**Background**

A consumer toy brand sells a series of fighting robots and has them made under contract. It needs a new figure for children of six and over: a radio-controlled boxing robot on two track pods. Two children each drive one and try to knock the other out. The hand transmitter is a separate project.

**Goals**

- Drives, turns on the spot and punches with either fist on command, on smooth indoor floors. Speed at least 0.4 m/s.
- Lands a scoring blow on an identical robot with 15 mm between their toes, within 0.3 s of the command.
- Counts any blow of 1 N or more at the height where the other robot's fist lands. Shows its remaining health, talks, and stops when beaten or tipped over.
- A child may hold or twist the figure while it punches without breaking the drive.
- At least one hour of play from one set of household cells, 6 V in all.

**Constraints**

- 100,000 robots a year.
- Stands assembled, arms at rest, in a carton 320 mm wide, 220 mm deep and 240 mm high inside.
- At most 900 g with cells.
- Fists pull off and swap with the series: round peg 12 mm across, catch 13 mm behind its shoulder. Other fists may be 20 g heavier than those supplied.
- EN 71, EN 62115 and ASTM F963: cells reachable only with a tool, a reversed cell harmless, no hazard after four drops from 0.9 m.
- 2.4 GHz radio.
- Factory cost at most 9 US dollars, without cells, transmitter and carton.
- The maker is a contract toy factory with its own toolroom, plastics, decorating and assembly halls. Nearby suppliers do die casting, rubber, textiles, turned and pressed metal, wire goods, circuit boards, paper and packaging.

**Design reasoning**

## What a fight asks of it

Four load cases come out of the brief: driving 780 g (7.7 N), throwing a fist, being held fast in mid-punch, and being dropped. I measure from the waist axis. The toes stand 102 mm ahead of it, and the struck surface 70 mm. With 15 mm between toes, the opponent's surface is 102 + 102 + 15 − 70 = 149 mm away.

## One motor for two fists

| Choice | Option | Result |
|---|---|---|
| Punch | A motor in each shoulder, waist fixed | Fist passes 96 mm off centre, beside a target 92 mm wide; one more motor, gearbox and bridge |
| | Waist twists 35°, arms rigid | Fist reaches 96·sin 35° + 73·cos 35° = 115 mm; too short |
| | **Waist twists and throws one arm** | 96·sin 35° + 129·cos 35° = 161 mm, near the centre line |
| Drive | Running belts | Scrub over 70 mm of belt takes about 0.015 N m a side in a turn, of 0.021 available; belts and idlers cost extra |
| | **Wheels hidden in the pods** | Little scrub, same look |
| Cells | Four AAA | About 0.5 Ah at 0.6 A: under an hour |
| | **Four AA** | About 1.2 Ah: two hours |

The cost target settles the punch: one waist motor serves both arms, and all three motors are the same 130-size type.

A lever stands still on the waist spindle. As the torso twists, its crank pin, 19.2 mm out, shifts a bar across the chest by 19.2·sin 35° = 11 mm. The bar's end pushes one arm through 64°. The other arm stays on its stop. A tie rod makes each arm a parallelogram, so the forearm keeps its direction.

One extension spring joins both arms and draws them back. At rest it gives 1.9 N × 12.5 mm = 0.024 N m on each. An arm with a fist 20 g heavier needs about 0.019 N m to stay back, taking 60 g for the standard arm.

## Wheels, gears and a full battery bay

The cells lie side by side in the middle of the base. The wheel motors reach inward from the pods, so they must lie ahead of the bay, whose wall ends at y = 57 mm. Four 13.5 mm gear centres in line, rising 10°, put the motor at y = 71 mm. Three would put it at 58 mm, where its inner end would cut into the bay's corner.

| | Each wheel | Waist |
|---|---|---|
| Ratio | (39/15)⁴ = 45.7 | 72/15 × (39/15)² × 39/10 = 126.5 |
| Running torque, 0.7 mN m at the motor, 90% a stage | 0.021 N m | 0.058 N m |
| Stalled, 3.6 mN m | 0.108 N m | 0.30 N m |
| Needed | 0.004 N m rolling | about 0.06 N m at most, briefly, against the arm spring, estimated |

At running torque the 40 mm wheels turn at 12,500 × (1 − 0.7/3.6) / 45.7 = 220 rpm, or 0.46 m/s.

A tyre slips at 0.8 × 3.8 N × 20 mm = 0.061 N m, below stall, so on the floor the wheels need no clutch. Held by hand, a wheel stalls: 0.108 N m puts 35 MPa on its last pinion, whose life must be worked out. The waist needs a clutch. A toothed ring under a 35 N spring lets go at about 0.25 N m. That puts 0.25/0.018 = 14 N on the last pinion. At 4.2 mm face width its teeth see 14/(4.2 × 0.5 × 0.29) = 23 MPa. At the other gears' 2.2 mm it would be 44 MPa, too much for acetal in repeated use.

Axles and gears run in plain greased bores. The torso rests on a 32 mm thrust ring and is steadied by plain bores on the spindle and on the waist gear's hub.

## Standing on two tyres

The centre of mass lies about 2 mm behind the axle, so the robot stands on its tyres and leans lightly on a tail ball. Rollers in the toes stand 1.2 mm clear. If they touched, an uneven floor could lift a tyre.

## Feeling a blow, feeling a fall

The mask and breastplate hang as one from a hinge under the brow. A spring pushes them forward 20 mm below the hinge, and a leaf switch sits at the same height. The fist lands 101 mm below the hinge. With the switch at its late limit, (2.4 + 0.4 × 1.3) N × 20/101 = 0.58 N overcomes the spring. With the switch's own blades, about 0.7 N closes it.

A plunger stands on the floor beside the battery hatch. It drops 4 mm when the robot tips and opens a second switch. A third, on the clutch ring's cam, tells the processor which way the waist's middle lies.

## Materials and tools for 100,000 a year

| Pieces | Material | Process | What it asks of the shape |
|---|---|---|---|
| Shells, pods, arms, fists, wheels | ABS | Injection moulding | Walls mostly 1.6–2 mm, draft, halves that open along one pull |
| Gear cases and lids | PA6 | Injection moulding | Windows under the motor clips |
| Gears, spindle, clutch ring, lever, bar, rollers, tip plunger | Acetal | Injection moulding | Teeth along the pull |
| Stacks; tyres; lenses | PVC; TPE; PC | Injection moulding | Slide for the stack's mouth |
| Axles; shoulder pins | C10C; 23MnB4 | Cold heading | Knurls where pressed |
| Tie rods; contacts | Spring steel; DC01 | Stamping | Flat blanks; embossed buttons on the contacts |
| Springs | Spring steel | Coiling | Hooks or closed ends |
| Main board | FR4 | Board assembly | Slides below, other parts on top |

Polystyrene would be cheaper than ABS for the shells, but its screw bosses would crack in the drops. The stacks are the highest points and get soft PVC.

## Bought parts and wires

Motors, leaf and slide switches, the 28 mm speaker, lamps, straight pins, nut, washers, clip and screws are bought. The screws are thread-forming, 2.2 and 2.6 mm, apart from the captive hatch screw.

Ten 0.9 mm wires rise through the spindle to the torso and head. Its 7.5 mm bore passes their two-way plugs. The arms carry none. A 2 A resettable fuse and a diode guard the supply, and the power slide cuts everything.

## Building it face down

1. Close the gearboxes and pods; build waist, arms and head.
2. Lay the chest face down and drop in waist, arms, bar, arm spring and head. Feed the plugs down the spindle and screw on the back.
3. Screw the base cover under the pelvis, which traps the tail cone.
4. Fit contacts, tip switch, board and pods to the tray, plug in, and close the base.
5. Weld on the tail ball; add breastplate, fists, cells and hatch.

The user opens only the hatch. The pods' lug screws lie inside the base, so a gearbox repair means opening it.

## Check against the brief

| Target | Verdict |
|---|---|
| Carton 320 × 220 × 240 mm | Met: about 275 × 189 × 207 mm |
| 900 g | Met by estimate: 780 g with cells |
| 0.4 m/s | Met at 6 V by calculation: 0.46 m/s; at running torque 0.4 m/s needs 5.4 V at the motor, so a lower ratio must be weighed for worn cells |
| Turns on the spot, punches with either fist | Met by layout: a motor for each pod, and a waist that twists both ways |
| Blow across 15 mm | Met: 15 + 161 − 149 = 27 mm, less 7 mm of push to close the switch, so about 20 mm with the spiked fist, more with the claw |
| Punch in 0.3 s | To be tested; estimate 0.2 s |
| 1 N blow counts | Met by estimate: about 0.7 N; the switch's share is to be tested |
| Health, speech, stop when beaten or tipped | Light, speaker and switches provided; to be tested with the software |
| Held figure | Clutch slips at 0.25 N m; to be tested. At 35° the chest lever's stops take a child's twist instead, and their strength must be worked out |
| 6 V, one hour | 6 V met; duration to be tested |
| Series fists, 20 g heavier | Peg met: 12 mm, catch at 13 mm; 0.024 N m against about 0.019 |
| Safety standards, drops, radio | To be tested; hatch needs a screwdriver, and lips hold a reversed cell 0.5 mm off its contact |
| 100,000 a year | Not shown: moulding and stamping suit it, but cavities, cycle and assembly times are to be worked out |
| 9 dollars | Open until parts, tools and labour are priced; served by one punching motor, shared gears and plain bores |

Of three weak spots I accept the first and the last. At full punch the centre of mass passes the axle and the robot nods 1.2/70 rad, about 1°, onto its rollers. On tired cells, below about 5 V, the waist motor stalls before the clutch slips, and only its resettable fuse protects it. That fuse holds 0.5 A and may not cut a stall of 0.8 A, so the clutch needs a softer spring, or the processor must cut a stalled punch. Punches are timed from one centre switch, so the waist overruns the middle and creeps back.

design.py (build123d, millimetres) builds the pieces and their assembly, and ends with product, the parts list, where each made piece names the folder of its shop programs. Its other words: bodies: what moves as one, the first standing still; joins: how the copies of a body hold; joints: a tree, each at 0 in the pose drawn; stops: copies that meet at the end of a range; loops: pins that close a linkage; couples: gears, screws, belts and cables; followers: pushed along until they touch; rolls: how it runs on the floor; springs: their two ends; cables: drawn only; order: each copy with the way it comes from, and how far; show: about six seconds of the product at work; along: threaded on before the wire is fixed; yearly: how many are made in a year; spec: the ratings, loads, sizes and flows of such a product; turn: leaves its place by turning; aside: pushed off its place meanwhile; drives: what moves each axis; tools: tool points with their payload. Part 1 of 4:

FILE: design.py
"""Radio-controlled boxing robot on two track pods. It faces +y, and its waist turns about the z axis."""

import functools
import math
from bisect import bisect
from itertools import accumulate

from build123d import *


# Moulding
WALL = 2
THIN = 1.6  # gear cases and ribs
DRAFT = 0.7  # ribs, bosses and bores
SKIN_DRAFT = 1.5
PLAY = 0.15  # between moulded pieces that only locate each other

# Thread-forming screws: pilot, clearance, boss, and the well for the head
SCREWS = {2.6: (2.0, 2.9, 5.4, 5.6), 2.2: (1.7, 2.4, 4.6, 4.7)}
WELL_WALL = 1.3
NEST = 0.8  # a boss stands this deep in the rim of its well

# Base
BASE_HALF, BASE_REAR, BASE_FRONT = 48, -33, 99
FLOOR_Z, BASE_SEAM, BASE_TOP = 18, 28, 42
STEP_HALF, STEP_REAR = 24.5, -46
TAIL_HALF, TAIL_REAR = 17.5, -49
KEEL = [(-60, 40), (-60, 24.5), (-33, 22), (-29.5, FLOOR_Z), (110, FLOOR_Z), (110, 40)]  # side view of the tray
BASE_SCREWS = [(-40, -25), (40, -25), (-22, 90), (22, 90)]
SLIDES = {"power": (-12.5, -23), "channel": (12.5, -23)}
SLIDE_TRAVEL, SLIDE_PINS = 4, 4.7
BOARD_Z, BOARD_T = 28, 1.6
BOARD_SCREWS = [(-30, -10), (30, -10)]
BOARD_OUTLINE = [(20.5, -42.5, 2), (20.5, -30, 1), (34, -30, 2), (34, -4, 2)]
# Sockets on the board, and the holes for the battery's leads: middle, direction of the row of pins, pins, pitch
SOCKETS = {"battery": ((6.5, -8.5), 0, 2, 2.54), "score": ((15.7, -8.5), 0, 4, 2), "right motor": ((30.5, -21), 90, 2, 1.5), "left motor": ((-30.5, -21), 90, 2, 1.5), "tip": ((-24.5, -26), 90, 2, 1.5)}
HARNESS = {"centre": ("green", "green"), "waist motor": ("red", "black"), "hit": ("yellow", "yellow"), "hit light": ("orange", "brown"), "speaker": ("white", "white")}  # the pairs that rise through the spindle
SOCKETS |= {name: ((-23 + 5.8 * k, -8), 0, 2, 1.5) for k, name in enumerate(HARNESS)}
WIRE_D = 0.9  # 28 AWG; the battery's leads are 24 AWG
LENS_D, LENS_FLANGE = 5.6, 1.2
SCORE_LIGHT = (0, 80)
TIP_AT = (-40.5, 9)
TIP_D, TIP_CAM, TIP_NECK, TIP_DROP, TIP_LIFT = 7, 9.8, 5.8, 4, 1
TIP_SWITCH_Z, TIP_SWITCH_WAY, TIP_DWELL = 23, 70, 1  # the plunger drops by its dwell before the switch begins to let go
TIP_SEAT = 26  # of the spring in the plunger

# Battery bay for four AA cells (IEC LR6, 14.5 x 50.5 at most)
CELL_PITCH, CELL_Z, CELL_LONG = 14.6, 27.5, 50.3
CELL_X = [(k - 1.5) * CELL_PITCH for k in range(4)]
BAY_HALF, BAY_REAR, BAY_FRONT, BAY_ROOF = 29.6, -1.5, 55.5, 34.8
HATCH_HALF, HATCH_REAR, HATCH_FRONT, HATCH_T = 33, -3, 60.5, 1.8
HATCH_SCREW, HATCH_LUG = (0, -7.5), 11
HATCH_TABS = (-12, 12)
CAPTIVE_D, CAPTIVE_LONG, CAPTIVE_NECK = 2.5, 8, (1.9, 4.3)  # the hatch's screw
NUT_FLATS, NUT_H, NUT_Z = 5, 2, 22.6  # ISO 4032 M2.5
NUT_LIP, NUT_LIP_BORE, NUT_RIM = 1, 3.4, 1.4  # the lip that is staked over the nut, its bore, and the rim that it is formed from
RETAINER_D, RETAINER_T = 5, 0.2  # the washer that keeps that screw in the hatch
CONTACT_T, CONTACT_W, CONTACT_H, CONTACT_PLAY = 0.3, 11, 14.6, 0.05
BUTTON_D, BUTTON_H, CONTACT_LIP = 3, 0.7, 1.55  # the lips keep a cell that lies backwards off the button
TAG_W, TAG_L, TAG_EYE, EYE_D, CONTACT_BARB = 3, 4.5, 2.6, 1.5, 0.23

# Pods
POD_IN, POD_OUT, POD_SEAM, POD_SOLE, POD_TOE = 48.2, 81, 26, 2.5, 102
POD_WALL = 1.9
AXLE_Y, WHEEL_R, WHEEL_W, RIM_R = 18, 20, 9, 17.5
WHEEL_GAP_IN, WHEEL_GAP_OUT = 0.4, 1.2  # beside the wheel in the track's sole; the axle's end play and camber carry the tyre outward
HEEL_Y, HEEL_R = 15, 23.5
POD_LUGS = [(42, 19), (42, 46), (42, 89.5)]
LUG_W, LUG_H, LUG_TOE, LUG_CHEEK = 9, 9, 33.5, 1.5
MOTOR_NOTCH = 25.4  # in the pod's inner wall
POD_SCREWS = [(73, 43.5, POD_SEAM), (73, 68, 32)]
# The robot stands on its two tyres and leans lightly on its tail ball. The rollers in the toes stand clear, so that the tyres keep its weight on an uneven floor, and catch it as it brakes or punches
ROLLER_R, ROLLER_W, ROLLER_CLEAR = 10, 11, 1.2
ROLLER_AT = (65, 88, ROLLER_R + ROLLER_CLEAR)
TREAD_Z = (8, 14, 20)

# Gearing, module 0.5
MODULE, PINION, GEAR, WAIST_GEAR = 0.5, 15, 39, 72
WAIST_PINION, PINION_SHIFT = 10, 0.35  # on the waist motor; its profile is shifted against undercut
MESH = MODULE * (PINION + GEAR) / 2
GEAR_W, GEAR_LONG, FIRST_LEVEL, LEVEL_STEP = 2.2, 5.2, 2, 2.8
WAIST_EXTRA = 2  # the waist's last stage is wider by so much, and with it its pins and its case
CASE_DEEP, CASE_R = 13, 12.5
GEAR_PIN, PIN_FEET = 12, (1.6, 1, 1)  # the pins' length, and the floors of their blind holes
CASE_X, CASE_RISE = 52.5, 10  # the wheel gearbox's motor face, and its slope
CASE_SCREWS = [(2.5 * MESH, -12), (2.5 * MESH, 12)]
AXLE_D, AXLE_LONG, WHEEL_FROM = 3, 24, 15
MOTOR_D, MOTOR_FLATS, MOTOR_LONG, MOTOR_TABS = 20.1, 15.1, 25, 6.6  # 130 size
WAIST_CASE_Z = 105.5
WAIST_CHAIN = (-22, 45, 140, 28)  # the way from each axis of the waist train to the next, from the spindle out
WAIST_OUTLINE = [(-21, -20.7, 4), (32, -20.7, 6), (42, -6, 6), (42, 27.3, 4), (-21, 27.3, 4)]
WAIST_SCREWS = [(-17.6, -17.3), (38.6, 23.9)]
WAIST_MOTOR_TURN = -48

# Tail
BALL_AT, BALL_R = (0, -68, 19), 19
TONGUE = [(12, -65, 1), (12, -59, 1), (9, -59, 0.5), (9, -24)]  # a channel that holds the ball and runs out under the tray
TONGUE_H = 13
CONE_PROFILE = [(-45.3, 15.6), (-51, 17.3), (-58, 16), (-66, 10.5), (-75, 1.6)]  # y and radius
CONE_NECK = 12.5

# Pelvis: y, half width, height, fullness
PELVIS_ROWS = [(-48, 24, 18, 2.1), (-41, 28.5, 17, 2.05), (-32, 34.5, 17.5, 2.1), (-20, 38.5, 21.5, 2.2), (-8, 39, 23.5, 2.3), (36, 38, 24, 2.3)]
PELVIS_NOSE = 34
PELVIS_PLAN = [(24.3, -45), (31.8, -32.7), (50, -32.7), (50, 50)]
PELVIS_BEAD = (20, -44.4, -41.6, 0.8)  # round the tail cone: half width, from y to y, height
PELVIS_SCREWS = [(-27, -14), (27, -14), (0, 25)]
RING_D, RING_SEAT, RING_TOP = 32, 62, 66.5
SLEEVE_D = 27

# Spindle, clutch and chest lever
SPINDLE_FOOT, SPINDLE_TOP = 52, 126
SPINDLE_D, SHANK_D, SHANK_BORE = 16, 13, 7.5  # a two-way JST ZH plug passes the bore beside the other wires
KEYS, KEY_W, KEY_R = 4, 2.4, 5.2
GEAR_HUB = 18
SPINDLE_SCREWS = [(-22, 0), (22, 0)]
CLUTCH_Z, CLUTCH_H, CLUTCH_LIFT = 106.5, 2.5, 1.5
CLUTCH_TEETH, CLUTCH_TOOTH, CLUTCH_RAMP = 6, 1, 30
CAM_RISE, CAM_RAMP, CAM_SPAN = 1.9, 30, 55  # on the clutch ring, for the centre switch
LEVER_Z, LEVER_TOP = 117, 123
LEVER_CLIP = (10, 20, 1.2)  # DIN 6799: groove, outside, thickness
CRANK_R, CRANK_D, LEVER_NOSE = 19.2, 5, 3.6
TWIST = 35

# Torso
TORSO_FOOT, TORSO_TOP, TORSO_BACK, CHEST = 78, 148, -26.3, 30
TORSO_OUTLINE = [(40, TORSO_FOOT, 2), (45.3, 88, 6), (46.8, 112.5, 1.5), (43.5, 115, 1), (47, TORSO_TOP, 3)]
BACK_PROFILE = [(5, 70), (-23.5, 70), (-23.5, 90, 10), (-27.8, 112.3, 1.5), (TORSO_BACK, 115, 1), (TORSO_BACK, 155), (5, 155)]
HUMP_PROFILE = [(-10, 78.5), (-39.5, 108), (-41, 130), (-33.6, 135.4), (-10, 135.9)]
HUMP_OUTLINE = [(25.6, 60), (46.8, 170)]
LOWER_SCREWS = [(-29, 84.5), (29, 84.5)]
UPPER_SCREWS = [(-19, 143), (19, 143)]  # from the front
LOWER_SCREW_Y, UPPER_SCREW_Y = 12, NEST  # where wells and bosses meet
BARREL_R, BARREL_IN, BARREL_OUT, COLLAR_OUT = 25.5, 38.5, 57.5, 62.2
NECK_HOLE = (10.5, 10)  # half sizes
GUIDE_X, BEARING_Z = 37, 85.4

# Stacks: x and z along the centre line
STACK_Y = -44.5
STACK_FOOT, COLLAR_TOP, STACK_BEND, CUP_FOOT, CUP_MOUTH = (25, 127.5), (34.2, 151.5), (44.6, 160), (49, 178), (55, 203.5)
COLLAR_D, STEM_D, CUP_FOOT_D, CUP_MOUTH_D, MOUTH_SLANT, RIM_ROUND = 17, 11.8, 19.5, 28, 9, 0.8
PLUG, PLUG_END = 6.5, -30

# Head
HOOD_FOOT = 148.3
HOOD_PROFILE = [(-39.9, 140), (-29, 179), (-6, 185.4, 80), (18, 188, 40), (41, 180.8), (44, 140)]
HOOD_PLAN, HOOD_LEAN = [(30.3, -52), (31.4, -10, 100), (20, 55)], 11
CHEEK_PROFILE = [(-28.2, 140), (-27.3, 162.5), (-8, 172.5), (40, 173), (41, 140)]
CHEEK_PLAN, CHEEK_LEAN = [(40, -45), (38, -8, 60), (35, 8, 20), (14, 38)], 17
LOUVRE_Z, LOUVRE_PITCH, LOUVRE_H, LOUVRE_FIELD = 164, 5.5, 3, 30
PANEL_HALF, PANEL_REAR, PANEL_FOOT = 24.2, -33.3, 135.9
PANEL_PEGS, PANEL_PEG_D = [(-10, 142), (10, 142)], 3
NECK_Z = 148.2
HOOD_SCREWS = [(-15.5, -6), (15.5, -6)]
HOOD_SCREW_Z = 166
HIT_LIGHT, HIT_LIGHT_Z = (0, 14), 183.6
SPEAKER_AT = (0, -24, 164)
FACE_Y, FACE_PIVOT_Z, FACE_TOP, FACE_TILT = 33.5, 174, 168, 6
HIT_X, HIT_Z, HIT_FINGER, HIT_GAP = 5, 154, 20.5, 0.1
FACE_FOOT, FACE_FRONT = 149, 42.5
FACE_SPRING = (24, 36)  # from y to y
PLATE_RIM, PLATE_FRONT = 39.5, 70
PLATE_OUTLINE = [(32, 60, 6), (46, 68, 7), (46, 100, 7), (23.8, 134, 6), (23.8, 158, 2)]
PLATE_PLAN = [(52, 30), (52, 44), (14, PLATE_FRONT, 12)]  # its flanks are swept back, because the fists come in from the side
PLATE_SCREWS = [(-14, 154.8), (14, 154.8)]
KEEPER_Z, KEEPER_WELL, WASHER_D, WASHER_T = 96, 14, 9, 0.8

# Loudspeaker
SPEAKER_D = 28  # outside diameter
SPEAKER_H = 5  # depth over all
SPEAKER_RIM = 2  # width of the gasket on the rim
SPEAKER_RIM_H = 0.6  # gasket thickness
SPEAKER_TRAY = 2.6  # basket depth, rim to floor
SPEAKER_FLOOR = 22  # diameter of the basket's floor
SPEAKER_CUP = 13.5  # magnet cup diameter
SPEAKER_VENT = 2.2  # vents in the floor

# Leaf switch, as sold. It closes when its nose has gone 0.8 +-0.4, and its blades spring back from 3.5.
SWITCH_L, SWITCH_H, SWITCH_T = 8, 5.6, 5  # the block
SWITCH_BELOW, SWITCH_PITCH, SWITCH_HOLE = 1.8, 4.2, 2  # mounting holes, above the block's foot
SWITCH_HINGE, SWITCH_REACH, SWITCH_NOSE, SWITCH_TRAVEL = (4, 3), 14, 1.5, 3.5  # the long blade: root, length to its nose, the nose's radius
SWITCH_BLADE, SWITCH_GAP, SWITCH_TAG = (0.15, 3), 1.6, 3  # the blades' section, their distance, and the length of their tags

# Arms. Each swings in a plane that slopes outward and forward; angles in it count from straight out.
SHOULDER_AT = (61, 0, 130)
ARM_SLOPE, ARM_DROOP = 25, 17
ARM_REST, ARM_SWING, FOREARM_WAY = -32, 64, 94
DOME_R, DOME_WALL = 23.5, 1.9
SLOT_HALF, SLOT_REAR, SLOT_FRONT = 5.3, 7, 12.4
DOME_SCREWS, DOME_SEAT = [(10, 9), (10, -9)], -16.2
YOKE_DISC, YOKE_BACK, YOKE_END = (-15.5, -11.9), -4.5, DOME_SEAT + THIN + 0.1
YOKE_HALF, PIN_D, PIN_HEAD, PIN_LONG, PIN_LAND = 8, 3, (5, 1), 16.3, 2.5
UPPER_ARM, ARM_D, TONGUE_HALF, DRUM_R, DRUM_HALF = 55, 19, 5, 14.5, 12.5
ARM_WALL = 1.7
DRUM_BANDS = [(3, 0.3), (7.5, 0.15)]  # half width and height
ARM_SCREW, ARM_SCREW_Z, ARM_PEGS = (UPPER_ARM, -9.6), 2, [(16.3, -7.6), (34, -6)]
FINGER_T, FINGER_LONG, FINGER_HOOK, HOOK_EYE = 3, 12.8, 16.3, 1.8
BAR_D, BAR_BEHIND = 5, 8
FIN_T, FIN_DEEP, FORK_T, FORK_END = 2.4, 7.5, 2.8, 27  # the plunger bar's flat fins and its fork
TIE_OFFSET, TIE_T, TIE_PIN_D, TIE_PIN_LONG = 7, 1.2, 4, 35
ELBOW_D, ELBOW_SCREW_Z, ELBOW_JOINT_Z = 6.2, -13.6, -4
# Forearm: along it, outer side, inner side, half height, fullness
FOREARM_ROWS = [(-17, -17, 18, 19, 3.2), (8, -20, 20.5, 21, 3.1), (26, -23.5, 20, 22.5, 2.9), (44, -22, 19.5, 21.5, 2.6), (63, -15.5, 15.5, 15.5, 2.2)]
WRIST = 60
FOREARM_SCREW = (38, -11)
FIN = [(4, -12), (1, -19, 8), (-10, -33, 2), (-14, -17, 8), (-10, -9)]
CREST, CREST_H = [(-2, -15), (8, -3.5), (25, 11), (25.4, 15)], 1.5  # the ridge that runs from the fin over the forearm
ARMOUR_POSTS, ARMOUR_SEAT, ARMOUR_Z, POST_D = [(22, 0), (43, 0)], 20.6, 26, 7
PEG_D, PEG_LONG, BARB = 12, 13, 0.7  # the series' fist peg
FIST_R, SPIKE, CLAW_R, PALM_X, FINGER_AT, CLAW_LONG = 19, 11, 17, 19, 8, 44
CLAW_BALL_R, CLAW_TURNS = 9, (0, 120, 240)
CLAW_TENON, CLAW_TIP = (8, 4, 4), (4, 3.6)  # a finger's tenon in the palm: width, height, depth behind it; its tip in the ball: width, length

# Coil springs: outside diameter and wire
TIP_COIL, CLUTCH_COIL, FACE_COIL, ARM_COIL, CELL_COIL = (3.4, 0.3), (16.4, 1.3), (4.4, 0.4), (4, 0.4), (5.5, 0.5)


def tan(degrees):
    return math.tan(math.radians(degrees))


def polar(radius, degrees):
    return Vector(radius, 0).rotate(Axis.Z, degrees)


def placed(frame, *point):
    """A point of a frame, in the coordinates that the frame stands in."""
    return (frame * Location(Vector(*point))).position


def pointing(frame, *way):
    return placed(frame, *way) - frame.position


def across(vector):
    """The same point or direction on the robot's other side."""
    x, y, z = vector
    return Vector(-x, y, z)


def mirrored(frame):
    """Where the mirror image of a piece stands on the other side."""
    return Plane(across(frame.position), -across(pointing(frame, 1, 0, 0)), across(pointing(frame, 0, 0, 1))).location


def flipped(frame):
    """Where the same piece stands on the other side, turned over."""
    return Plane(across(frame.position), across(pointing(frame, 1, 0, 0)), -across(pointing(frame, 0, 0, 1))).location


def opposite(frame):
    """Where the same piece stands on the other side, turned round."""
    return flipped(frame) * Rot(180, 0, 0)


UP, DOWN, AHEAD, BEHIND, RIGHT, LEFT = map(Vector, [(0, 0, 1), (0, 0, -1), (0, 1, 0), (0, -1, 0), (1, 0, 0), (-1, 0, 0)])

# Frames of the right side
WHEEL_CASE = Plane((CASE_X, AXLE_Y, WHEEL_R), (0, 1, tan(CASE_RISE)), RIGHT).location
WHEEL_AXES = [Vector(k * MESH, 0) for k in range(5)]  # axle, three compound gears, motor
MOTOR_AT = placed(WHEEL_CASE, WHEEL_AXES[-1])
WAIST_CASE = Location((0, 0, WAIST_CASE_Z), (180, 0, 0))  # it hangs upside down, motor on top
WAIST_MESHES = (MODULE * (PINION + WAIST_GEAR) / 2, MESH, MESH, MODULE * ((WAIST_PINION + GEAR) / 2 + PINION_SHIFT))
WAIST_AXES = list(accumulate([polar(mesh, -way) for mesh, way in zip(WAIST_MESHES, WAIST_CHAIN)], initial=Vector()))
WAIST_GEAR_Z = WAIST_CASE_Z - FIRST_LEVEL - 3 * LEVEL_STEP - GEAR_W - WAIST_EXTRA
CLUTCH_R = CLUTCH_COIL[0] / 2 + PLAY + THIN
SHOULDER = Location(SHOULDER_AT, (-ARM_DROOP, 0, 0))
ARM_PLANE = SHOULDER * Rot(0, ARM_SLOPE, 0)
DOME = SHOULDER * Rot(0, 90, 0)
ARM = ARM_PLANE * Rot(0, 0, ARM_REST)
ELBOW = polar(UPPER_ARM, ARM_REST)
FOREARM = ARM_PLANE * Location(ELBOW, FOREARM_WAY)
TIE_ROD = ARM_PLANE * Location((0, TIE_OFFSET), ARM_REST)
TIE_POST = polar(TIE_OFFSET, 90 - FOREARM_WAY)
FIST = FOREARM * Pos(WRIST + 0.1, 0, 0)
STACK = Plane((CUP_FOOT[0], STACK_Y, CUP_FOOT[1]), (CUP_MOUTH[1] - CUP_FOOT[1], 0, CUP_FOOT[0] - CUP_MOUTH[0]), (CUP_MOUTH[0] - CUP_FOOT[0], 0, CUP_MOUTH[1] - CUP_FOOT[1])).location


def bar_touch(swing):
    """How far out the bar's ball lies, in the arm's plane, when it touches the finger of an arm swung so far."""
    finger = math.radians(ARM_REST - 90 + swing)
    return ((FINGER_T + BAR_D) / 2 + 0.02 - BAR_BEHIND * math.cos(finger)) / math.sin(finger)


KEEPER_Y = CHEST + (FACE_PIVOT_Z - KEEPER_Z + KEEPER_WELL / 2) * tan(FACE_TILT) + WALL  # where the washer bears
BAR_STROKE = CRANK_R * math.sin(math.radians(TWIST))
BAR_END = placed(ARM_PLANE, bar_touch(0), -BAR_BEHIND, -BAR_STROKE / 2 * math.sin(math.radians(ARM_SLOPE)))
SPRING_EYE = placed(ARM, 0, -FINGER_HOOK, 0) + LEFT * 0.1  # the arms' one spring runs from this eye to its twin, behind the bar
CELL_SPRING = BAY_FRONT - BAY_REAR - 2 * (CONTACT_PLAY + CONTACT_T) - BUTTON_H - CELL_LONG


def switch_angle(travel):
    return math.degrees(math.asin(travel / SWITCH_REACH))


def switch_blades(frame, travel):
    """Where the blades of a leaf switch stand when its nose has gone so far."""
    return frame * Location(SWITCH_HINGE, -switch_angle(travel)) * Location(-Vector(SWITCH_HINGE))


def switch_frame(nose, way, travel):
    """A leaf switch that lies flat; pressed so far, its blades point along way and have their nose at a point."""
    return Location(nose, way) * Location((-SWITCH_REACH, 0, -SWITCH_T / 2), switch_angle(travel)) * Location(-Vector(SWITCH_HINGE))


# As drawn, the plunger's collar holds the tip-over switch shut, and the centre switch is half-way up its ramp
TIP_PRESS, CENTRE_PRESS = (TIP_CAM - TIP_NECK) / 2 - 0.05, 0.8
TIP_SWITCH = switch_frame(Vector(*TIP_AT, TIP_SWITCH_Z + SWITCH_T / 2) + polar(TIP_CAM / 2 + SWITCH_NOSE + 0.02, TIP_SWITCH_WAY - 90), TIP_SWITCH_WAY, TIP_PRESS)
CENTRE_NOSE = Vector(-CLUTCH_R - SWITCH_NOSE - 0.1 - CENTRE_PRESS, 0, CLUTCH_Z + SWITCH_T / 2)
CENTRE_SWITCH = switch_frame(CENTRE_NOSE, -90 - switch_angle(CENTRE_PRESS), CENTRE_PRESS)
HIT_SWITCH = switch_frame((HIT_X, HIT_FINGER - HIT_GAP - SWITCH_NOSE, HIT_Z + 0.6), 0, 0)


# Features that the mouldings share


def peg(tip, way, d, length, draft=DRAFT):
    """A round boss or core, d across at its tip, that points along way and widens toward its root."""
    return Solid.make_cone(d / 2 + length * tan(draft), d / 2, length, Plane(Vector(tip) - way * length, z_dir=way))


def rod(start, way, d, length):
    return Solid.make_cylinder(d / 2, length, Plane(Vector(start), z_dir=way))


def block(xs, ys, zs):
    return Solid.make_box(xs[1] - xs[0], ys[1] - ys[0], zs[1] - zs[0], Plane((xs[0], ys[0], zs[0])))


def rib(xs, ys, zs, way, draft=DRAFT):
    """A rib or pocket that points along way: its sizes hold at that end, and it widens toward its root."""
    spans = [sorted(span) for span in (xs, ys, zs)]
    axis = [abs(v) for v in way].index(1)
    root, tip = spans.pop(axis)[:: round(sum(way))]
    (a0, a1), (b0, b1) = spans

    def ring(level, grow):
        corners = [(a0 - grow, b0 - grow), (a1 + grow, b0 - grow), (a1 + grow, b1 + grow), (a0 - grow, b1 + grow)]
        return Wire.make_polygon([(*corner[:axis], level, *corner[axis:]) for corner in corners])

    return Solid.make_loft([ring(root, abs(tip - root) * tan(draft)), ring(tip, 0)], ruled=True)


def about(middle, size):
    return middle - size / 2, middle + size / 2


def both(half):
    """A whole outline from its right half."""
    return [*half, *[(-x, *rest) for x, *rest in reversed(half)]]


def oblong(xs, ys, radius=0):
    return [(xs[0], ys[0], radius), (xs[1], ys[0], radius), (xs[1], ys[1], radius), (xs[0], ys[1], radius)]


def outline(corners, inset=0):
    """A closed line through corners (x, y, radius), moved inward by inset."""
    points = [Vector(corner[0], corner[1]) for corner in corners]
    sense = math.copysign(1, sum(a.cross(b).Z for a, b in zip(points, points[1:] + points[:1])))
    ends, arcs = [], []
    for k, corner in enumerate(corners):
        a, b = (points[k] - points[k - 1]).normalized(), (points[(k + 1) % len(points)] - points[k]).normalized()
        turn = math.atan2(a.cross(b).Z, a.dot(b))
        point = points[k] + UP.cross(a + b) * (sense * inset / (1 + a.dot(b)))
        radius = max(corner[2] - inset * sense * math.copysign(1, turn), 0.3) if any(corner[2:]) else 0
        reach = radius * math.tan(abs(turn) / 2)
        ends.append((point - a * reach, point + b * reach))
        arcs.append([Edge.make_three_point_arc(ends[-1][0], point + (b - a).normalized() * radius * (1 / math.cos(turn / 2) - 1), ends[-1][1])] if radius else [])
    return Wire([edge for k, arc in enumerate(arcs) for edge in (Edge.make_line(ends[k - 1][1], ends[k][0]), *arc)])


def drawn(corners, plane, start, end, inset=0, draft=DRAFT):
    """An outline extruded from one level over a plane to another, narrowing by its draft."""
    if not draft:
        return Solid.extrude(plane.offset(start) * Face(outline(corners, inset)), plane.z_dir * (end - start))
    return Solid.make_loft([plane.offset(start) * outline(corners, inset), plane.offset(end) * outline(corners, inset + abs(end - start) * tan(draft))], ruled=True)


def turned(profile, start=(0, 0, 0), way=UP):
    """A profile (radius, height, corner radius) revolved about an axis."""
    return Plane(Vector(start), z_dir=way).location * Solid.revolve(Plane.XZ * Face(outline(profile)), 360, Axis.Z)


def pilot(mouth, way, depth, size=2.6):
    """The hole for a thread-forming screw, with its lead-in."""
    r = SCREWS[size][0] / 2 + 0.04
    return turned([(0, -0.1), (r + 0.4, -0.1), (r, 0.3), (r - depth * tan(0.55), depth), (0, depth)], mouth, way)


def boss(face, way, length, size=2.6):
    """A screw boss; way is the way that the screw goes."""
    return peg(face, -way, SCREWS[size][2], length)


def well(face, way, length, size=2.6):
    """The tube in which a screw's head lies; its rim takes the boss that meets it at face."""
    return peg(Vector(face) + way * NEST, way, SCREWS[size][3] + 2 * WELL_WALL, length + NEST)


def well_holes(face, way, length, size=2.6):
    _, clear, boss_d, head = SCREWS[size]
    face = Vector(face)
    return [peg(face - way * WALL, way, head, length), rod(face - way * (WALL + 1), way, clear, WALL + 2), peg(face, -way, boss_d + 2 * PLAY, NEST + 0.1, 10)]


def clipped(features, limit):
    return [solid for feature in features for solid in (feature & limit).solids()]


def section(x, y0, y1, high, fullness, foot, lean):
    """Half a superellipse across X, standing on z = foot, with draft."""
    y, half = (y0 + y1) / 2, (y1 - y0) / 2
    lean = min(lean * (high - foot), 0.6 * half)
    turns = [k * math.pi / 200 for k in range(201)]
    rise = [math.sin(t) ** (2 / fullness) if 0 < k < 200 else 0 for k, t in enumerate(turns)]
    fine = [(x, y + (half - lean * r) * math.copysign(abs(math.cos(t)) ** (2 / fullness), math.cos(t)), foot + (high - foot) * r) for t, r in zip(turns, rise)]
    run = [0, *accumulate(map(math.dist, fine, fine[1:]))]
    spots = [(bisect(run, s := run[-1] * k / 12) - 1, s) for k in range(1, 12)]
    points = [fine[0], *(Vector(fine[i]) + (Vector(fine[i + 1]) - Vector(fine[i])) * ((s - run[i]) / (run[i + 1] - run[i])) for i, s in spots), fine[-1]]
    ways = [Vector(0, -lean, way * (high - foot)).normalized() * (run[-1] / 12) for way in (1, -1)]
    return Wire([Edge.make_spline([Vector(p) for p in points], ways, parameters=list(range(13)), scale=False), Edge.make_line((x, y0, foot), (x, y1, foot))])


def even(rows, count=22):
    """Rows at even steps, on curves through the given ones that never overshoot them."""
    steps = [math.hypot(b[0] - a[0], max(abs(v - u) for u, v in zip(a[1:4], b[1:4]))) for a, b in zip(rows, rows[1:])]
    rates = [[(v - u) / h for u, v in zip(a, b)] for a, b, h in zip(rows, rows[1:], steps)]
    slopes = [rates[0], *([2 * p * q / (p + q) if p * q > 0 else 0 for p, q in zip(a, b)] for a, b in zip(rates, rates[1:])), rates[-1]]
    out = []
    for i in range(count):
        s, k = i * sum(steps) / (count - 1), 0
        while k < len(steps) - 1 and s > steps[k]:
            s, k = s - steps[k], k + 1
        t, h = s / steps[k], steps[k]
        out.append([(1 + 2 * t) * (1 - t) ** 2 * a + t * (1 - t) ** 2 * h * p + t * t * (3 - 2 * t) * b + t * t * (t - 1) * h * q for a, b, p, q in zip(rows[k], rows[k + 1], slopes[k], slopes[k + 1])])
    return out


def hull(rows, nose, inset=0, flat=False):
    """A smooth half body over z = 0 through rows (x, y0, y1, height, fullness), rounded over nose at its first row; a flat nose keeps its height."""
    rows = [(x, y0 + inset, y1 - inset, high - inset, n) for x, y0, y1, high, n in rows]
    x, y0, y1, high, n = rows[0]
    y = (y0 + y1) / 2
    tip = [(x + inset + (nose - inset) * (1 - math.sqrt(1 - f * f)), y + (y0 - y) * f, y + (y1 - y) * f, high * (1 - 0.9 * (1 - f) ** 3 if flat else f), n) for f in (0.15, 0.3, 0.45, 0.6, 0.75, 0.87, 0.95, 1)]
    rows = even(tip + rows[1:])
    near = [(rows[max(k - 1, 0)], rows[min(k + 1, len(rows) - 1)]) for k in range(len(rows))]
    steep = [min(math.hypot(1, abs(b[2] - a[2]) / (b[0] - a[0])), 4) for a, b in near]
    return Solid.make_loft([section(*row, -inset / 2, tan(SKIN_DRAFT) * s) for row, s in zip(rows, steep)])


def off_plane(edges, axis, level):
    """The edges that don't lie in a plane across an axis."""
    return [edge for edge in edges if any(abs(tuple(edge @ t)[axis] - level) > 1e-4 for t in (0, 0.5, 1))]


def creases(part):
    """The edges at which two faces meet at an angle."""
    sides = {}
    for face in part.faces():
        for edge in face.edges():
            sides.setdefault(edge, []).append(face)
    return [edge for edge, faces in sides.items() if len(faces) == 2 and faces[0].normal_at(edge @ 0.5).dot(faces[1].normal_at(edge @ 0.5)) < 0.97]


def left_hand(part):
    with BuildPart() as left:
        add(part)
        mirror(about=Plane.YZ, mode=Mode.REPLACE)
    return left.part


# Outer forms. With an inset each gives the room inside its shell.


def base_plan(tail):
    return both([(TAIL_HALF, tail, 1.8), (TAIL_HALF, STEP_REAR, 0.5), (STEP_HALF, STEP_REAR, 3), (STEP_HALF, BASE_REAR, 2), (BASE_HALF, BASE_REAR, 5), (BASE_HALF, BASE_FRONT, 6)])


@functools.cache
def base_form(side, inset=0):
    """The cover (side 1) or the tray (side -1)."""
    plan = base_plan(TAIL_REAR - (side > 0) * 1.7) if not inset else both([(STEP_HALF, STEP_REAR, 3), (STEP_HALF, BASE_REAR, 2), (BASE_HALF, BASE_REAR, 5), (BASE_HALF, BASE_FRONT, 6)])
    with BuildPart() as form:
        add(drawn(plan, Plane.XY, BASE_SEAM - side * inset / 2, BASE_TOP - inset if side > 0 else FLOOR_Z - 1, inset, 1))
        if side < 0:
            add(drawn(KEEL, Plane.YZ, -60, 60, inset, 0), mode=Mode.INTERSECT)
        elif not inset:
            fillet(form.faces().sort_by(Axis.Z)[-1].edges(), 1)
    return form.part


@functools.cache
def pod_form(side, inset=0):
    """The right fender (side 1) or track (side -1)."""
    heel = HEEL_Y - math.sqrt(HEEL_R**2 - (POD_SEAM - WHEEL_R) ** 2)
    if side > 0:
        crown = WHEEL_R + HEEL_R
        profile = [(heel - 0.2, 20), (heel + 0.2, crown, 21), (HEEL_Y + 10, crown, 20), (HEEL_Y + 17, 39.5, 6), (39, 40.3, 10), (92, 54.7, 11), (POD_TOE - 0.3, 38, 12), (POD_TOE + 0.15, 20)]
    else:
        profile = [(heel - 0.2, 32), (heel + 0.4, POD_SOLE, 8), (POD_TOE - 5, POD_SOLE, 6), (POD_TOE - 0.4, 7.5, 6), (POD_TOE + 0.2, 32)]
    with BuildPart() as form:
        add(drawn(profile, Plane.YZ, POD_IN - 5, POD_OUT + 5, inset, 0))
        add(drawn(oblong((POD_IN, POD_OUT), (-30, 150)), Plane.XY, POD_SEAM - side * inset / 2, POD_SEAM + 40 * side, inset, 1), mode=Mode.INTERSECT)
        edges = off_plane(creases(form.part), 2, POD_SEAM - side * inset / 2)
        fillet(edges, (3 if side > 0 else 4.5) - inset)
    return form.part


@functools.cache
def pelvis_form(inset=0):
    rows = [(-y, -half, half, high, n) for y, half, high, n in reversed(PELVIS_ROWS)]
    with BuildPart() as form:
        add(Location((0, 0, BASE_TOP), -90) * hull(rows, PELVIS_NOSE, inset))
        add(drawn(both(PELVIS_PLAN), Plane.XY, BASE_TOP - 2, BASE_TOP + 30, inset, 2), mode=Mode.INTERSECT)
    return form.part


def cone_form(inset=0):
    """The whole tail cone, round about the y axis."""
    with BuildPart() as form:
        with BuildSketch():
            with BuildLine():
                side = Spline([(r - inset, y) for y, r in CONE_PROFILE[:-1]] + [(max(CONE_PROFILE[-1][1] - inset, 1.2), CONE_PROFILE[-1][0] + 1.4 * inset)])
                tip = Line(side @ 1, (0, (side @ 1).Y - 0.7))
                Polyline(tip @ 1, (0, (side @ 0).Y + 0.25), side @ 0)
            make_face()
        revolve(axis=Axis.Y)
    return form.part


@functools.cache
def torso_form(side, inset=0):
    """The front (side 1) or the back (side -1), reaching a little past the seam."""
    profile = BACK_PROFILE if side < 0 else [(-5, 70), (CHEST - 5, 70), (CHEST, 88, 8), (CHEST, 155), (-5, 155)]
    with BuildPart() as trunk:
        add(drawn(both(TORSO_OUTLINE), Plane.XZ, side, -side * 35, inset, 1))
        add(drawn(profile, Plane.YZ, -60, 60, inset, 0), mode=Mode.INTERSECT)
        if not inset:
            fillet(off_plane(creases(trunk.part), 1, -side), 0.9)
    with BuildPart() as hump:
        add(drawn(HUMP_PROFILE, Plane.YZ, -50, 50, inset, 0))
        add(drawn(both(HUMP_OUTLINE), Plane.XZ, 20, 45, 1.1 * inset, 25), mode=Mode.INTERSECT)
        if not inset:
            fillet(off_plane(creases(hump.part), 1, -20), 1)
    bore = DOME_R + 0.2
    if inset:
        radius = bore + (WALL - inset) * 0.7
        barrel = [(0, BARREL_IN + inset - 1.4), (radius, BARREL_IN + inset), (radius, COLLAR_OUT + 5), (0, COLLAR_OUT + 5)]
    else:
        barrel = [(0, BARREL_IN - 1.4), (BARREL_R, BARREL_IN, 1), (BARREL_R, BARREL_OUT, 0.8), (BARREL_R - 0.6, BARREL_OUT + 1), (BARREL_R - 0.6, COLLAR_OUT - 0.4, 0.5), (0, COLLAR_OUT + 4)]
    with BuildPart() as shoulder:
        add(turned(barrel, (0, 0, SHOULDER_AT[2]), RIGHT))
        with BuildPart() as pad:
            add(drawn([(-side * 4, 140), (side * 17, 140), (side * 13.5, 157.3), (-side * 4, 158.2)], Plane.YZ, 30, 70, inset, 0))
            add(drawn(oblong((43, BARREL_OUT - 1), (130, 170)), Plane.XZ, side, -side * 20, inset, SKIN_DRAFT), mode=Mode.INTERSECT)
            if not inset:
                fillet([edge for edge in off_plane(pad.edges(), 1, -side) if edge.center().Z > 142], 1)
    radius = SLEEVE_D / 2 - inset
    foot = RING_TOP - 0.38 + inset
    with BuildPart() as form:
        add([trunk.part, shoulder.part, left_hand(shoulder.part)] + [hump.part] * (side < 0))
        add(turned([(0, foot), (radius, foot + radius * tan(3)), (radius, TORSO_FOOT + 3), (0, TORSO_FOOT + 3)]))
    return form.part


@functools.cache
def hood_form(inset=0):
    foot = HOOD_FOOT - 3
    with BuildPart() as form:
        for profile, plan, lean, top in ((HOOD_PROFILE, HOOD_PLAN, HOOD_LEAN, 190), (CHEEK_PROFILE, CHEEK_PLAN, CHEEK_LEAN, 175)):
            with BuildPart() as mass:
                add(drawn(profile, Plane.YZ, -50, 50, inset, 0))
                add(drawn(both(plan), Plane.XY, foot, top, inset, lean), mode=Mode.INTERSECT)
                if not inset:
                    fillet(off_plane(creases(mass.part), 2, foot), 1.2)
    return form.part


def stack_line():
    """The stack's centre line in its own frame, whose z is the cup's axis."""
    return [placed(STACK.inverse(), x, STACK_Y, z) for x, z in (STACK_FOOT, COLLAR_TOP, STACK_BEND, CUP_FOOT, CUP_MOUTH)]


def cup_radius(z):
    return (CUP_FOOT_D + (CUP_MOUTH_D - CUP_FOOT_D) * z / math.dist(CUP_FOOT, CUP_MOUTH)) / 2


@functools.cache
def stack_form():
    """The right stack, solid, with its cup left long."""
    foot, collar, bend, cup, mouth = stack_line()
    way, long, r, top = (collar - foot).normalized(), (collar - foot).length, COLLAR_D / 2, mouth.Z + 4
    with BuildPart() as form:
        with BuildSketch(Plane(foot, x_dir=way.cross(BEHIND), z_dir=BEHIND)):
            with BuildLine():
                CenterArc((0, 0), r, -90, 90)
                FilletPolyline((r, 0), (r, long - 0.5), (0, long + 1.5), radius=1.6)
                Line((0, long + 1.5), (0, -r))
            make_face()
        revolve(axis=Axis(foot, way))
        with BuildLine() as stem:
            FilletPolyline(collar - way * 9, collar - way * 1.5, bend, cup + UP * 2, radius=7)
        with BuildSketch(Plane(stem.line @ 0, z_dir=way, x_dir=way.cross(BEHIND))):
            Circle(STEM_D / 2)
        sweep(path=stem.line)
        add(turned([(0, -1.6), (cup_radius(0), 0, 1.2), (cup_radius(top), top), (0, top + 1)]))
    return form.part


@functools.cache
def upper_arm_form():
    """The upper half of an upper arm, solid: tongue, tube and elbow drum along x."""
    r, shroud = ARM_D / 2, DOME_R - 0.5
    stop = Rot(0, 0, -ARM_REST)
    corner, heel = placed(stop, SLOT_REAR + 0.02, -math.sqrt(shroud**2 - SLOT_REAR**2)), placed(stop, SLOT_REAR + 0.02, -12)
    with BuildPart() as form:
        add(turned([(0, DOME_R - 0.6), (r, DOME_R + 0.3, 1.5), (r, UPPER_ARM), (0, UPPER_ARM)], way=RIGHT))
        with Locations((UPPER_ARM, 0)):
            add(turned([(0, -DRUM_HALF), (DRUM_R + 0.4, -DRUM_HALF), (DRUM_R - 0.4, DRUM_HALF, 1), (0, DRUM_HALF)]))
        fillet([edge for edge in creases(form.part) if edge.center().X > UPPER_ARM - DRUM_R - 1 and edge.geom_type == GeomType.BSPLINE], 2)
        for half, high in DRUM_BANDS:  # they end at the blend into the tube
            band = turned([(0, -1), (DRUM_R + high + 0.03, -1), (DRUM_R + high - 0.032 * half, half), (0, half)], (UPPER_ARM, 0, 0))
            add(band & rib((UPPER_ARM - 7.5, UPPER_ARM + 20), (-20, 20), (-2, DRUM_HALF), UP))
        tongue = [(-4, 4, 3.9), (-4, -4, 3.9), (4, -4), (heel.X, heel.Y), (corner.X, corner.Y, 0.5), (shroud - 1.2, -r + 1.4), (DOME_R + 3, -r + 1.6), (DOME_R + 3, r - 1.6), (13, r - 1.6, 4), (6, 4)]
        add(drawn(tongue, Plane.XY, -1, TONGUE_HALF))
        split(bisect_by=Plane.XY)
    return form.part


@functools.cache
def forearm_form(inset=0):
    """The upper half of the right forearm."""
    with BuildPart() as form:
        add(hull(FOREARM_ROWS, 17, inset, flat=True))
        add(rib((-30, WRIST - 0.5 - inset), (-40, 40), (-3, 28), UP, 1), mode=Mode.INTERSECT)
    return form.part


# Base


def hatch_plan():
    r = HATCH_LUG / 2
    return both([(r, HATCH_SCREW[1] - r + 0.5, r - 0.2), (r, HATCH_REAR, 1.5), (HATCH_HALF, HATCH_REAR, 2), (HATCH_HALF, HATCH_FRONT, 2)])


def switch_mount(frame, floor):
    """A pad with two pegs, for a leaf switch that lies flat over a floor."""
    pad = rib(about(0, SWITCH_L - 0.6), about(0, 2.6), (floor - 0.5 - frame.position.Z, 0), UP)
    return [frame * part for part in (pad, *(turned([(0, -0.5), (1.045, -0.5), (1.045, 2.8), (0.7, 3.4), (0, 3.4)], (side * SWITCH_PITCH / 2, 0, 0)) for side in (-1, 1)))]


def switch_keeper(frame, roof):
    """A rib from the cover above, which keeps the switch on its pegs."""
    return frame * rib(about(0, 1.2), (-SWITCH_BELOW, SWITCH_H - SWITCH_BELOW), (SWITCH_T + PLAY, roof - frame.position.Z), DOWN, 0.55)


def tongue(inset=0):
    low = BALL_AT[2] - TONGUE_H / 2
    side = [(-80, 40), (-80, low), (TAIL_REAR + WALL, low), (TONGUE[-1][1] + 2, FLOOR_Z + 1.7), (TONGUE[-1][1] + 2, 40)]
    return drawn(both(TONGUE), Plane.XY, low + TONGUE_H + 2 * inset, low - 1, inset) & drawn(side, Plane.YZ, -20, 20, inset, 0)


def hexagon(flats):
    return [tuple(polar(flats / math.sqrt(3), 60 * k))[:2] for k in range(6)]


def make_base_tray(staked=True):
    floor, ledge, nut_top = FLOOR_Z + WALL, FLOOR_Z + HATCH_T, NUT_Z + NUT_H
    with BuildPart() as tray:
        add(base_form(-1))
        add(tongue())
        add([base_form(-1, WALL), rib(about(0, 2 * (TAIL_HALF - WALL)), (TAIL_REAR + WALL, STEP_REAR + 4), (BALL_AT[2] + TONGUE_H / 2, BASE_SEAM + 1), DOWN)], mode=Mode.SUBTRACT)
        # The tail's wall crosses the tongue's channel as a bulkhead; over the tongue it leans back, for the core
        add(rib(about(0, 2 * TONGUE[-1][0] + 1.5), (TAIL_REAR - 1, TAIL_REAR + 0.4), (BALL_AT[2] + TONGUE_H / 2, BASE_SEAM + 1), DOWN, 3), mode=Mode.SUBTRACT)
        add([tongue(WALL) & rib((-20, 20), ys, (10, BASE_SEAM + 1), DOWN) for ys in ((-80, TAIL_REAR - 0.2), (TAIL_REAR + WALL + 0.5, TONGUE[-1][1]))], mode=Mode.SUBTRACT)

        # Battery bay, open below, with the ledge for the hatch
        add(rib((-BAY_HALF - THIN, BAY_HALF + THIN), (BAY_REAR - THIN, BAY_FRONT + THIN), (floor - 1, BAY_ROOF + THIN), UP))
        add(drawn(hatch_plan(), Plane.XY, floor - 1, ledge + THIN, -1.8))
        add(peg((*HATCH_SCREW, nut_top + (NUT_LIP if staked else NUT_RIM)), UP, NUT_FLATS + 4, 6))
        add(drawn(hatch_plan(), Plane.XY, FLOOR_Z - 1, ledge, -0.25), mode=Mode.SUBTRACT)
        add(rib((-BAY_HALF, BAY_HALF), (BAY_REAR, BAY_FRONT), (FLOOR_Z, BAY_ROOF), UP, 0.55), mode=Mode.SUBTRACT)
        add([rib(about(k * CELL_PITCH, 1.2), (BAY_REAR + 5, BAY_FRONT - 5), (BAY_ROOF - 3.4, BAY_ROOF + 0.5), DOWN) for k in (-1, 0, 1)])
        # Slotted posts that hold the edges of the contacts
        for y, way, posts in ((BAY_REAR, 1, (-2, -1, 1, 2)), (BAY_FRONT, -1, (-2, 0, 2))):
            for x in (k * CELL_PITCH for k in posts):
                gap, heights = CELL_PITCH - CONTACT_W, (BAY_ROOF - 10, BAY_ROOF + 0.5)
                stem, lip = [(max(x - w / 2, -BAY_HALF - 0.8), min(x + w / 2, BAY_HALF + 0.8)) for w in (gap - 0.5, gap + 1.8)]
                add([rib(stem, (y - way, y + way), heights, DOWN, 0.55), rib(lip, (y + way * (CONTACT_T + 0.22), y + way * CONTACT_LIP), heights, DOWN, 0.55)])
        add([rib(about(x, TAG_W + 0.6), (BAY_REAR + 0.02, BAY_REAR + 1.2), (BAY_ROOF - 1, BAY_ROOF + 3), UP, 0) for x in (CELL_X[0], CELL_X[3])], mode=Mode.SUBTRACT)
        for x in HATCH_TABS:
            add([rib(about(x, 10), (BAY_FRONT - 0.5, HATCH_FRONT + 0.3), (FLOOR_Z - 1, floor + 1.8), UP, 3), rib(about(x, 8.4), (HATCH_FRONT - 1, HATCH_FRONT + 4), (floor, floor + 3), DOWN, 10)], mode=Mode.SUBTRACT)
        # Room for the retaining washer on the hatch's screw, and the nut's pocket; its rim is heat-staked over the nut, against the screwdriver's push
        add([rod((*HATCH_SCREW, FLOOR_Z), UP, RETAINER_D + 0.3, HATCH_T + 0.5), rod((*HATCH_SCREW, ledge), UP, SCREWS[2.6][1], 4)], mode=Mode.SUBTRACT)
        with Locations(HATCH_SCREW):
            mouth = rod(UP * nut_top, UP, NUT_LIP_BORE, NUT_LIP) if staked else drawn(hexagon(NUT_FLATS - 0.08), Plane.XY, nut_top, nut_top + NUT_RIM + 0.2, 0, -15)
            add([drawn(hexagon(NUT_FLATS - 0.08), Plane.XY, NUT_Z, nut_top, 0, 0), mouth], mode=Mode.SUBTRACT)

        # Bosses for cover, pods and board
        seats = [(side * x, y, POD_SEAM) for x, y in POD_LUGS for side in (-1, 1)] + [(x, y, BOARD_Z) for x, y in BOARD_SCREWS]
        add([boss(seat, DOWN, seat[2] - floor + 0.5) for seat in seats] + [well((x, y, BASE_SEAM), UP, BASE_SEAM - floor + 0.5) for x, y in BASE_SCREWS])
        add([rib((side * BAY_HALF + side, side * (BASE_HALF - 1)), about(y, 1.3), (floor - 0.1, POD_SEAM), UP) for _, y in POD_LUGS for side in (-1, 1)])  # under the lugs' toes
        add([pilot(seat, DOWN, seat[2] - FLOOR_Z - 1.2) for seat in seats], mode=Mode.SUBTRACT)
        add([hole for x, y in BASE_SCREWS for hole in well_holes((x, y, BASE_SEAM), UP, 12)], mode=Mode.SUBTRACT)
        for side in (-1, 1):
            wall = (side * (BASE_HALF - WALL - 0.6), side * (BASE_HALF + 1))
            add([rib(wall, about(y, LUG_W + 0.6), (POD_SEAM, BASE_SEAM + 1), DOWN) for _, y in POD_LUGS], mode=Mode.SUBTRACT)
            add(rib(wall, about(MOTOR_AT.Y, MOTOR_NOTCH + 2.6), (floor + 0.3, BASE_SEAM + 1), DOWN), mode=Mode.SUBTRACT)

        # Slide switches and tip-over switch
        for x, y in SLIDES.values():
            add([drawn(oblong(about(x, 16), about(y, 9), 2), Plane.XY, FLOOR_Z - 1, FLOOR_Z + 0.6), block(about(x, SLIDE_TRAVEL + 5), about(y, 4), (FLOOR_Z, floor + 1))], mode=Mode.SUBTRACT)
        add([peg((*TIP_AT, FLOOR_Z - 6), DOWN, TIP_D + 3.4, 7), *switch_mount(TIP_SWITCH, floor)])
        add(peg((*TIP_AT, FLOOR_Z - 7), DOWN, TIP_D + 0.15, 10.5, 0.55), mode=Mode.SUBTRACT)
    return tray.part

def make_base_cover():
    roof = BASE_TOP - WALL
    with BuildPart() as cover:
        add(base_form(1))
        add(base_form(1, WALL), mode=Mode.SUBTRACT)
        add(rib((-TAIL_HALF + WALL, TAIL_HALF - WALL), (TAIL_REAR, STEP_REAR + 4), (BASE_SEAM - 1, roof), UP), mode=Mode.SUBTRACT)
        add([boss((x, y, BASE_SEAM), UP, roof - BASE_SEAM + 0.5) for x, y in BASE_SCREWS])
        add([pilot((x, y, BASE_SEAM), UP, roof - BASE_SEAM) for x, y in BASE_SCREWS], mode=Mode.SUBTRACT)
        # Guide and spring peg for the tip-over plunger, keeper for its switch
        add([peg((*TIP_AT, 32), DOWN, 9, roof - 31.5), switch_keeper(TIP_SWITCH, roof + 0.5)])
        add(peg((*TIP_AT, roof), UP, TIP_NECK, 9, 0.55), mode=Mode.SUBTRACT)
        add(peg((*TIP_AT, roof - 2), DOWN, 2.2, 2.5))
        # Notches for the motors and the lugs, behind the pods
        notches = [(about(MOTOR_AT.Y, MOTOR_NOTCH + 2.6), roof - 1.4), *((about(y, LUG_W + 0.4), POD_SEAM + LUG_H + PLAY) for _, y in POD_LUGS)]
        add([rib((side * (BASE_HALF - WALL - 0.6), side * (BASE_HALF + 1)), ys, (BASE_SEAM - 1, top), UP) for side in (-1, 1) for ys, top in notches], mode=Mode.SUBTRACT)
        with BuildSketch(Plane.XY.offset(roof - 0.5)):
            with Locations((0, -9)):
                RectangleRounded(42, 40, 5)  # cable way into the pelvis
            with Locations(*PELVIS_SCREWS):
                Circle(SCREWS[2.6][1] / 2)
            with Locations(SCORE_LIGHT):
                Circle(LENS_D / 2 + 0.05)
        extrude(amount=WALL + 1, mode=Mode.SUBTRACT)
    return cover.part


def make_hatch():
    top = FLOOR_Z + HATCH_T
    with BuildPart() as hatch:
        add(drawn(hatch_plan(), Plane.XY, top, FLOOR_Z, 0, 4))
        for x in HATCH_TABS:
            add([block(about(x, 8), (HATCH_FRONT - 2, HATCH_FRONT), (top, top + 1.8)), block(about(x, 8), (HATCH_FRONT - 2, HATCH_FRONT + 2.2), (top + 0.45, top + 1.8))])
        add([block((-BAY_HALF + 2, BAY_HALF - 2), about(y, 1.2), (top - 0.5, top + 0.45)) for y in (BAY_REAR + 14, BAY_FRONT - 14)])  # ribs under the cells
        with Locations((*HATCH_SCREW, top)):
            Hole(SCREWS[2.6][1] / 2, HATCH_T + 1)
    return hatch.part


def contact_outline(cells, tag):
    """A battery contact in the flat, with barbs that bite into the posts."""
    half = (CONTACT_W + (cells - 1) * CELL_PITCH) / 2
    barb = [(half + x, CONTACT_H - y) for x, y in ((0, 5), (CONTACT_BARB, 5), (CONTACT_BARB, 4), (0, 2))]
    return both([(half, 0, 0.5), *barb, (half, CONTACT_H, 0.5), *[(TAG_W / 2, CONTACT_H), (TAG_W / 2, CONTACT_H + TAG_L)] * tag])


def contact_buttons(cells):
    return [((k - (cells - 1) / 2) * CELL_PITCH, CONTACT_H - (BAY_ROOF - CELL_Z)) for k in range(cells)]


def contact(cells, tag):
    """The plate on z = 0, and an embossed button for each cell: it meets a plus pole, or centres the spring for a minus pole."""
    r = BUTTON_D / 2
    button = turned([(0, 0), (r + BUTTON_H, 0), (r, BUTTON_H), (0, BUTTON_H)])
    with BuildPart() as part:
        add(drawn(contact_outline(cells, tag), Plane.XY, 0, CONTACT_T, 0, 0))
        for x, y in contact_buttons(cells):
            add(Pos(x, y, CONTACT_T) * button)
            add(Pos(x, y) * button, mode=Mode.SUBTRACT)
        if tag:
            with Locations((0, CONTACT_H + TAG_EYE, CONTACT_T)):
                Hole(EYE_D / 2)
    return part.part


def make_bridge_contact():
    return contact(2, False)


def make_end_contact():
    return contact(1, True)


def make_tip_plunger():
    """It stands on the floor; its collar holds the leaf switch shut until it drops."""
    collar, ramp, r = FLOOR_Z + WALL + TIP_DROP, TIP_SWITCH_Z + SWITCH_T / 2 + TIP_DWELL, TIP_D / 2
    top = BASE_TOP - WALL - TIP_LIFT
    with BuildPart() as plunger:
        add(turned([(0, 0), (r - 0.24, 0, 2), (r, collar), (TIP_CAM / 2, collar), (TIP_CAM / 2, ramp), (TIP_NECK / 2, ramp + 2.2), (TIP_NECK / 2 - 0.12, top), (0, top)]))
        add([peg((0, 0, TIP_SEAT), DOWN, 3.6, 14), peg((0, 0, 3), DOWN, 2.1, TIP_SEAT - 2, 0.55)], mode=Mode.SUBTRACT)
    return plunger.part


def make_lens():
    with BuildPart() as lens:
        r = LENS_D / 2
        add(turned([(1.52, 0), (r + 1.4, 0), (r + 1.4, LENS_FLANGE), (r, LENS_FLANGE), (r - 0.04, 4.7, 0.8), (0, 5.3), (0, 4.3), (1.5, 4.1, 1)]))
    return lens.part


def make_main_board():
    with BuildPart() as board:
        add(drawn(both(BOARD_OUTLINE), Plane.XY, 0, BOARD_T, 0, 0))
        with Locations(*[(x, y, BOARD_T) for x, y in BOARD_SCREWS]):
            Hole(SCREWS[2.6][1] / 2)
        with Locations(*[(x + k * SLIDE_PINS, y, BOARD_T) for x, y in SLIDES.values() for k in (-1, 0, 1)]):
            Hole(0.8)
    return board.part


# Pods


def case_cradle(side):
    """The room that the wheel gearbox takes in the ribs of fender (side 1) and track (side -1)."""
    edge = [placed(WHEEL_CASE, x, side * (CASE_R + PLAY), 0) for x in (-CASE_R, 4 * MESH + CASE_R)]
    corners = [(p.Y, p.Z) for p in edge] + [(p.Y, POD_SEAM - side * 12) for p in reversed(edge)]
    return drawn(corners, Plane.YZ, POD_IN, POD_OUT, 0, 0) & rib((CASE_X - 0.05, CASE_X + CASE_DEEP + THIN + 0.05), (-20, 100), (POD_SEAM - side * 13, POD_SEAM + side * 20), UP * side, 0.55)


def case_ribs(side):
    """Three ribs across the wheel gearbox, and an end stop for its thrust: behind it in the track, ahead of it in the fender."""
    ends = (POD_SEAM, POD_SEAM + side * 35)
    lip = CASE_X + CASE_DEEP + THIN + 2
    middle = (AXLE_Y + 22.2, lip) if side > 0 else (POD_SCREWS[0][1], POD_SCREWS[0][0] - 2)  # in the track it runs into a screw's well
    ribs = [rib((POD_IN, reach), about(y, 1.3), ends, DOWN * side) for y, reach in ((AXLE_Y, lip - 3), middle, (AXLE_Y + 39, lip))]
    box = (WHEEL_CASE * outline(wheel_case_plan())).bounding_box()
    stop = rib(about(CASE_X + CASE_DEEP / 2, THIN), (box.max.Y + 0.1, 120) if side > 0 else (-20, box.min.Y - 0.2), ends, DOWN * side, 0.55)
    cradle, limit = case_cradle(side), pod_form(side, POD_WALL / 2)
    return [solid for part in clipped(ribs, limit) for solid in (part - cradle).solids()] + clipped([stop], limit)


def pod_lug(x, y):
    """A channel: its floor is screwed to the tray, its toe bears on a rib there, and its cheeks carry the pod's bending into the fender's wall."""
    wall, floor, top = POD_IN + 1.2, BASE_SEAM - 0.05, POD_SEAM + LUG_H
    with BuildPart() as lug:
        add(drawn([(LUG_TOE, POD_SEAM), (wall, POD_SEAM), (wall, top), (x - 1, top, 2), (LUG_TOE + 0.05, floor + 0.5)], Plane.XZ, -y - LUG_W, -y + LUG_W, 0, 0))
        add(rib((0, 60), about(y, LUG_W - 0.2), (POD_SEAM - 1, top + 1), UP, 0.55), mode=Mode.INTERSECT)
        add([rib((0, 60), about(y, LUG_W - 2 * LUG_CHEEK), (floor, top + 1), DOWN, 0.55), rod((x, y, POD_SEAM), UP, SCREWS[2.6][1], 3)], mode=Mode.SUBTRACT)
    return lug.part


def motor_notch(side):
    return rib((POD_IN - 1, POD_IN + POD_WALL + 0.5), about(MOTOR_AT.Y, MOTOR_NOTCH), (POD_SEAM - side, MOTOR_AT.Z + side * 10.5), UP * side)


@functools.cache
def make_fender():
    limit, lugs = pod_form(1, POD_WALL / 2), [pod_lug(x, y) for x, y in POD_LUGS]
    with BuildPart() as fender:
        add(pod_form(1))
        add(pod_form(1, POD_WALL), mode=Mode.SUBTRACT)
        add(case_ribs(1))
        add(clipped([boss(screw, UP, 30) for screw in POD_SCREWS], limit))
        add([pilot(screw, UP, depth) for screw, depth in zip(POD_SCREWS, (12.5, 12))], mode=Mode.SUBTRACT)
        # Fingers that keep the roller's pin in its notches
        for x0, x1, wall in ((POD_IN + 2.9, POD_IN + 7.5, (POD_IN, POD_IN + 4)), (POD_OUT - 7.3, POD_OUT - 2.9, (POD_OUT - 4, POD_OUT))):
            add(clipped([rib(wall, about(ROLLER_AT[1], 1.2), (POD_SEAM, 60), DOWN, 0.55)], limit))
            finger = rib((x0, x1), about(ROLLER_AT[1], 1.3), (ROLLER_AT[2] + 1.6, 60), DOWN, 0.55)
            add([finger & limit, finger & block((POD_IN, POD_OUT), (80, 120), (0, POD_SEAM))])
        add(motor_notch(1), mode=Mode.SUBTRACT)
        add(lugs)
    return fender.part


def tread_bars():
    """The slide that sinks the treads into the heel."""
    bars = [rib(about((POD_IN + POD_OUT) / 2, 21), (-40, 2), about(z, 3.4), AHEAD, 1) for z in TREAD_Z]
    return Compound([bar - pod_form(-1, 0.7) for bar in bars])


@functools.cache
def make_track(treads=True):
    limit = pod_form(-1, POD_WALL / 2)
    x, y, z = ROLLER_AT
    window = (CASE_X + WHEEL_FROM - WHEEL_GAP_IN, CASE_X + WHEEL_FROM + WHEEL_W + WHEEL_GAP_OUT)
    with BuildPart() as track:
        add(pod_form(-1))
        add(pod_form(-1, POD_WALL), mode=Mode.SUBTRACT)
        add(case_ribs(-1))
        add([well(screw, UP, screw[2] - POD_SOLE - 1) for screw in POD_SCREWS])
        add([hole for screw in POD_SCREWS for hole in well_holes(screw, UP, 36)], mode=Mode.SUBTRACT)
        cheeks = [about(x + side * (ROLLER_W / 2 + 1.35), 1.5) for side in (-1, 1)]
        add(clipped([rib(xs, about(y, 10), (POD_SOLE, z + 3), UP) for xs in cheeks], limit))
        add(drawn([(y - 1.55, z - 1.5, 1.5), (y + 1.55, z - 1.5, 1.5), (y + 1.8, z + 4), (y - 1.8, z + 4)], Plane.YZ, x - 9, x + 9, 0, 0), mode=Mode.SUBTRACT)
        add([rib(about(x, ROLLER_W + 0.5), about(y, 2 * ROLLER_R - 0.6), (0, POD_SOLE + 6), DOWN), rib(window, about(AXLE_Y, 28), (0, POD_SOLE + 4), DOWN), motor_notch(-1)], mode=Mode.SUBTRACT)
        if treads:
            add(tread_bars(), mode=Mode.SUBTRACT)
    return track.part


def make_roller():
    r, half = ROLLER_R, ROLLER_W / 2
    with BuildPart() as roller:
        side = [(1.64, half), (3.2, half), (3.35, 0.9), (r - 2, 0.9), (r - 1.9, half), (r - 0.15, half, 0.6)]
        add(turned([*side, (r, 0), *[(a, -b, *rest) for a, b, *rest in reversed(side)], (1.58, 0)]))
    return roller.part
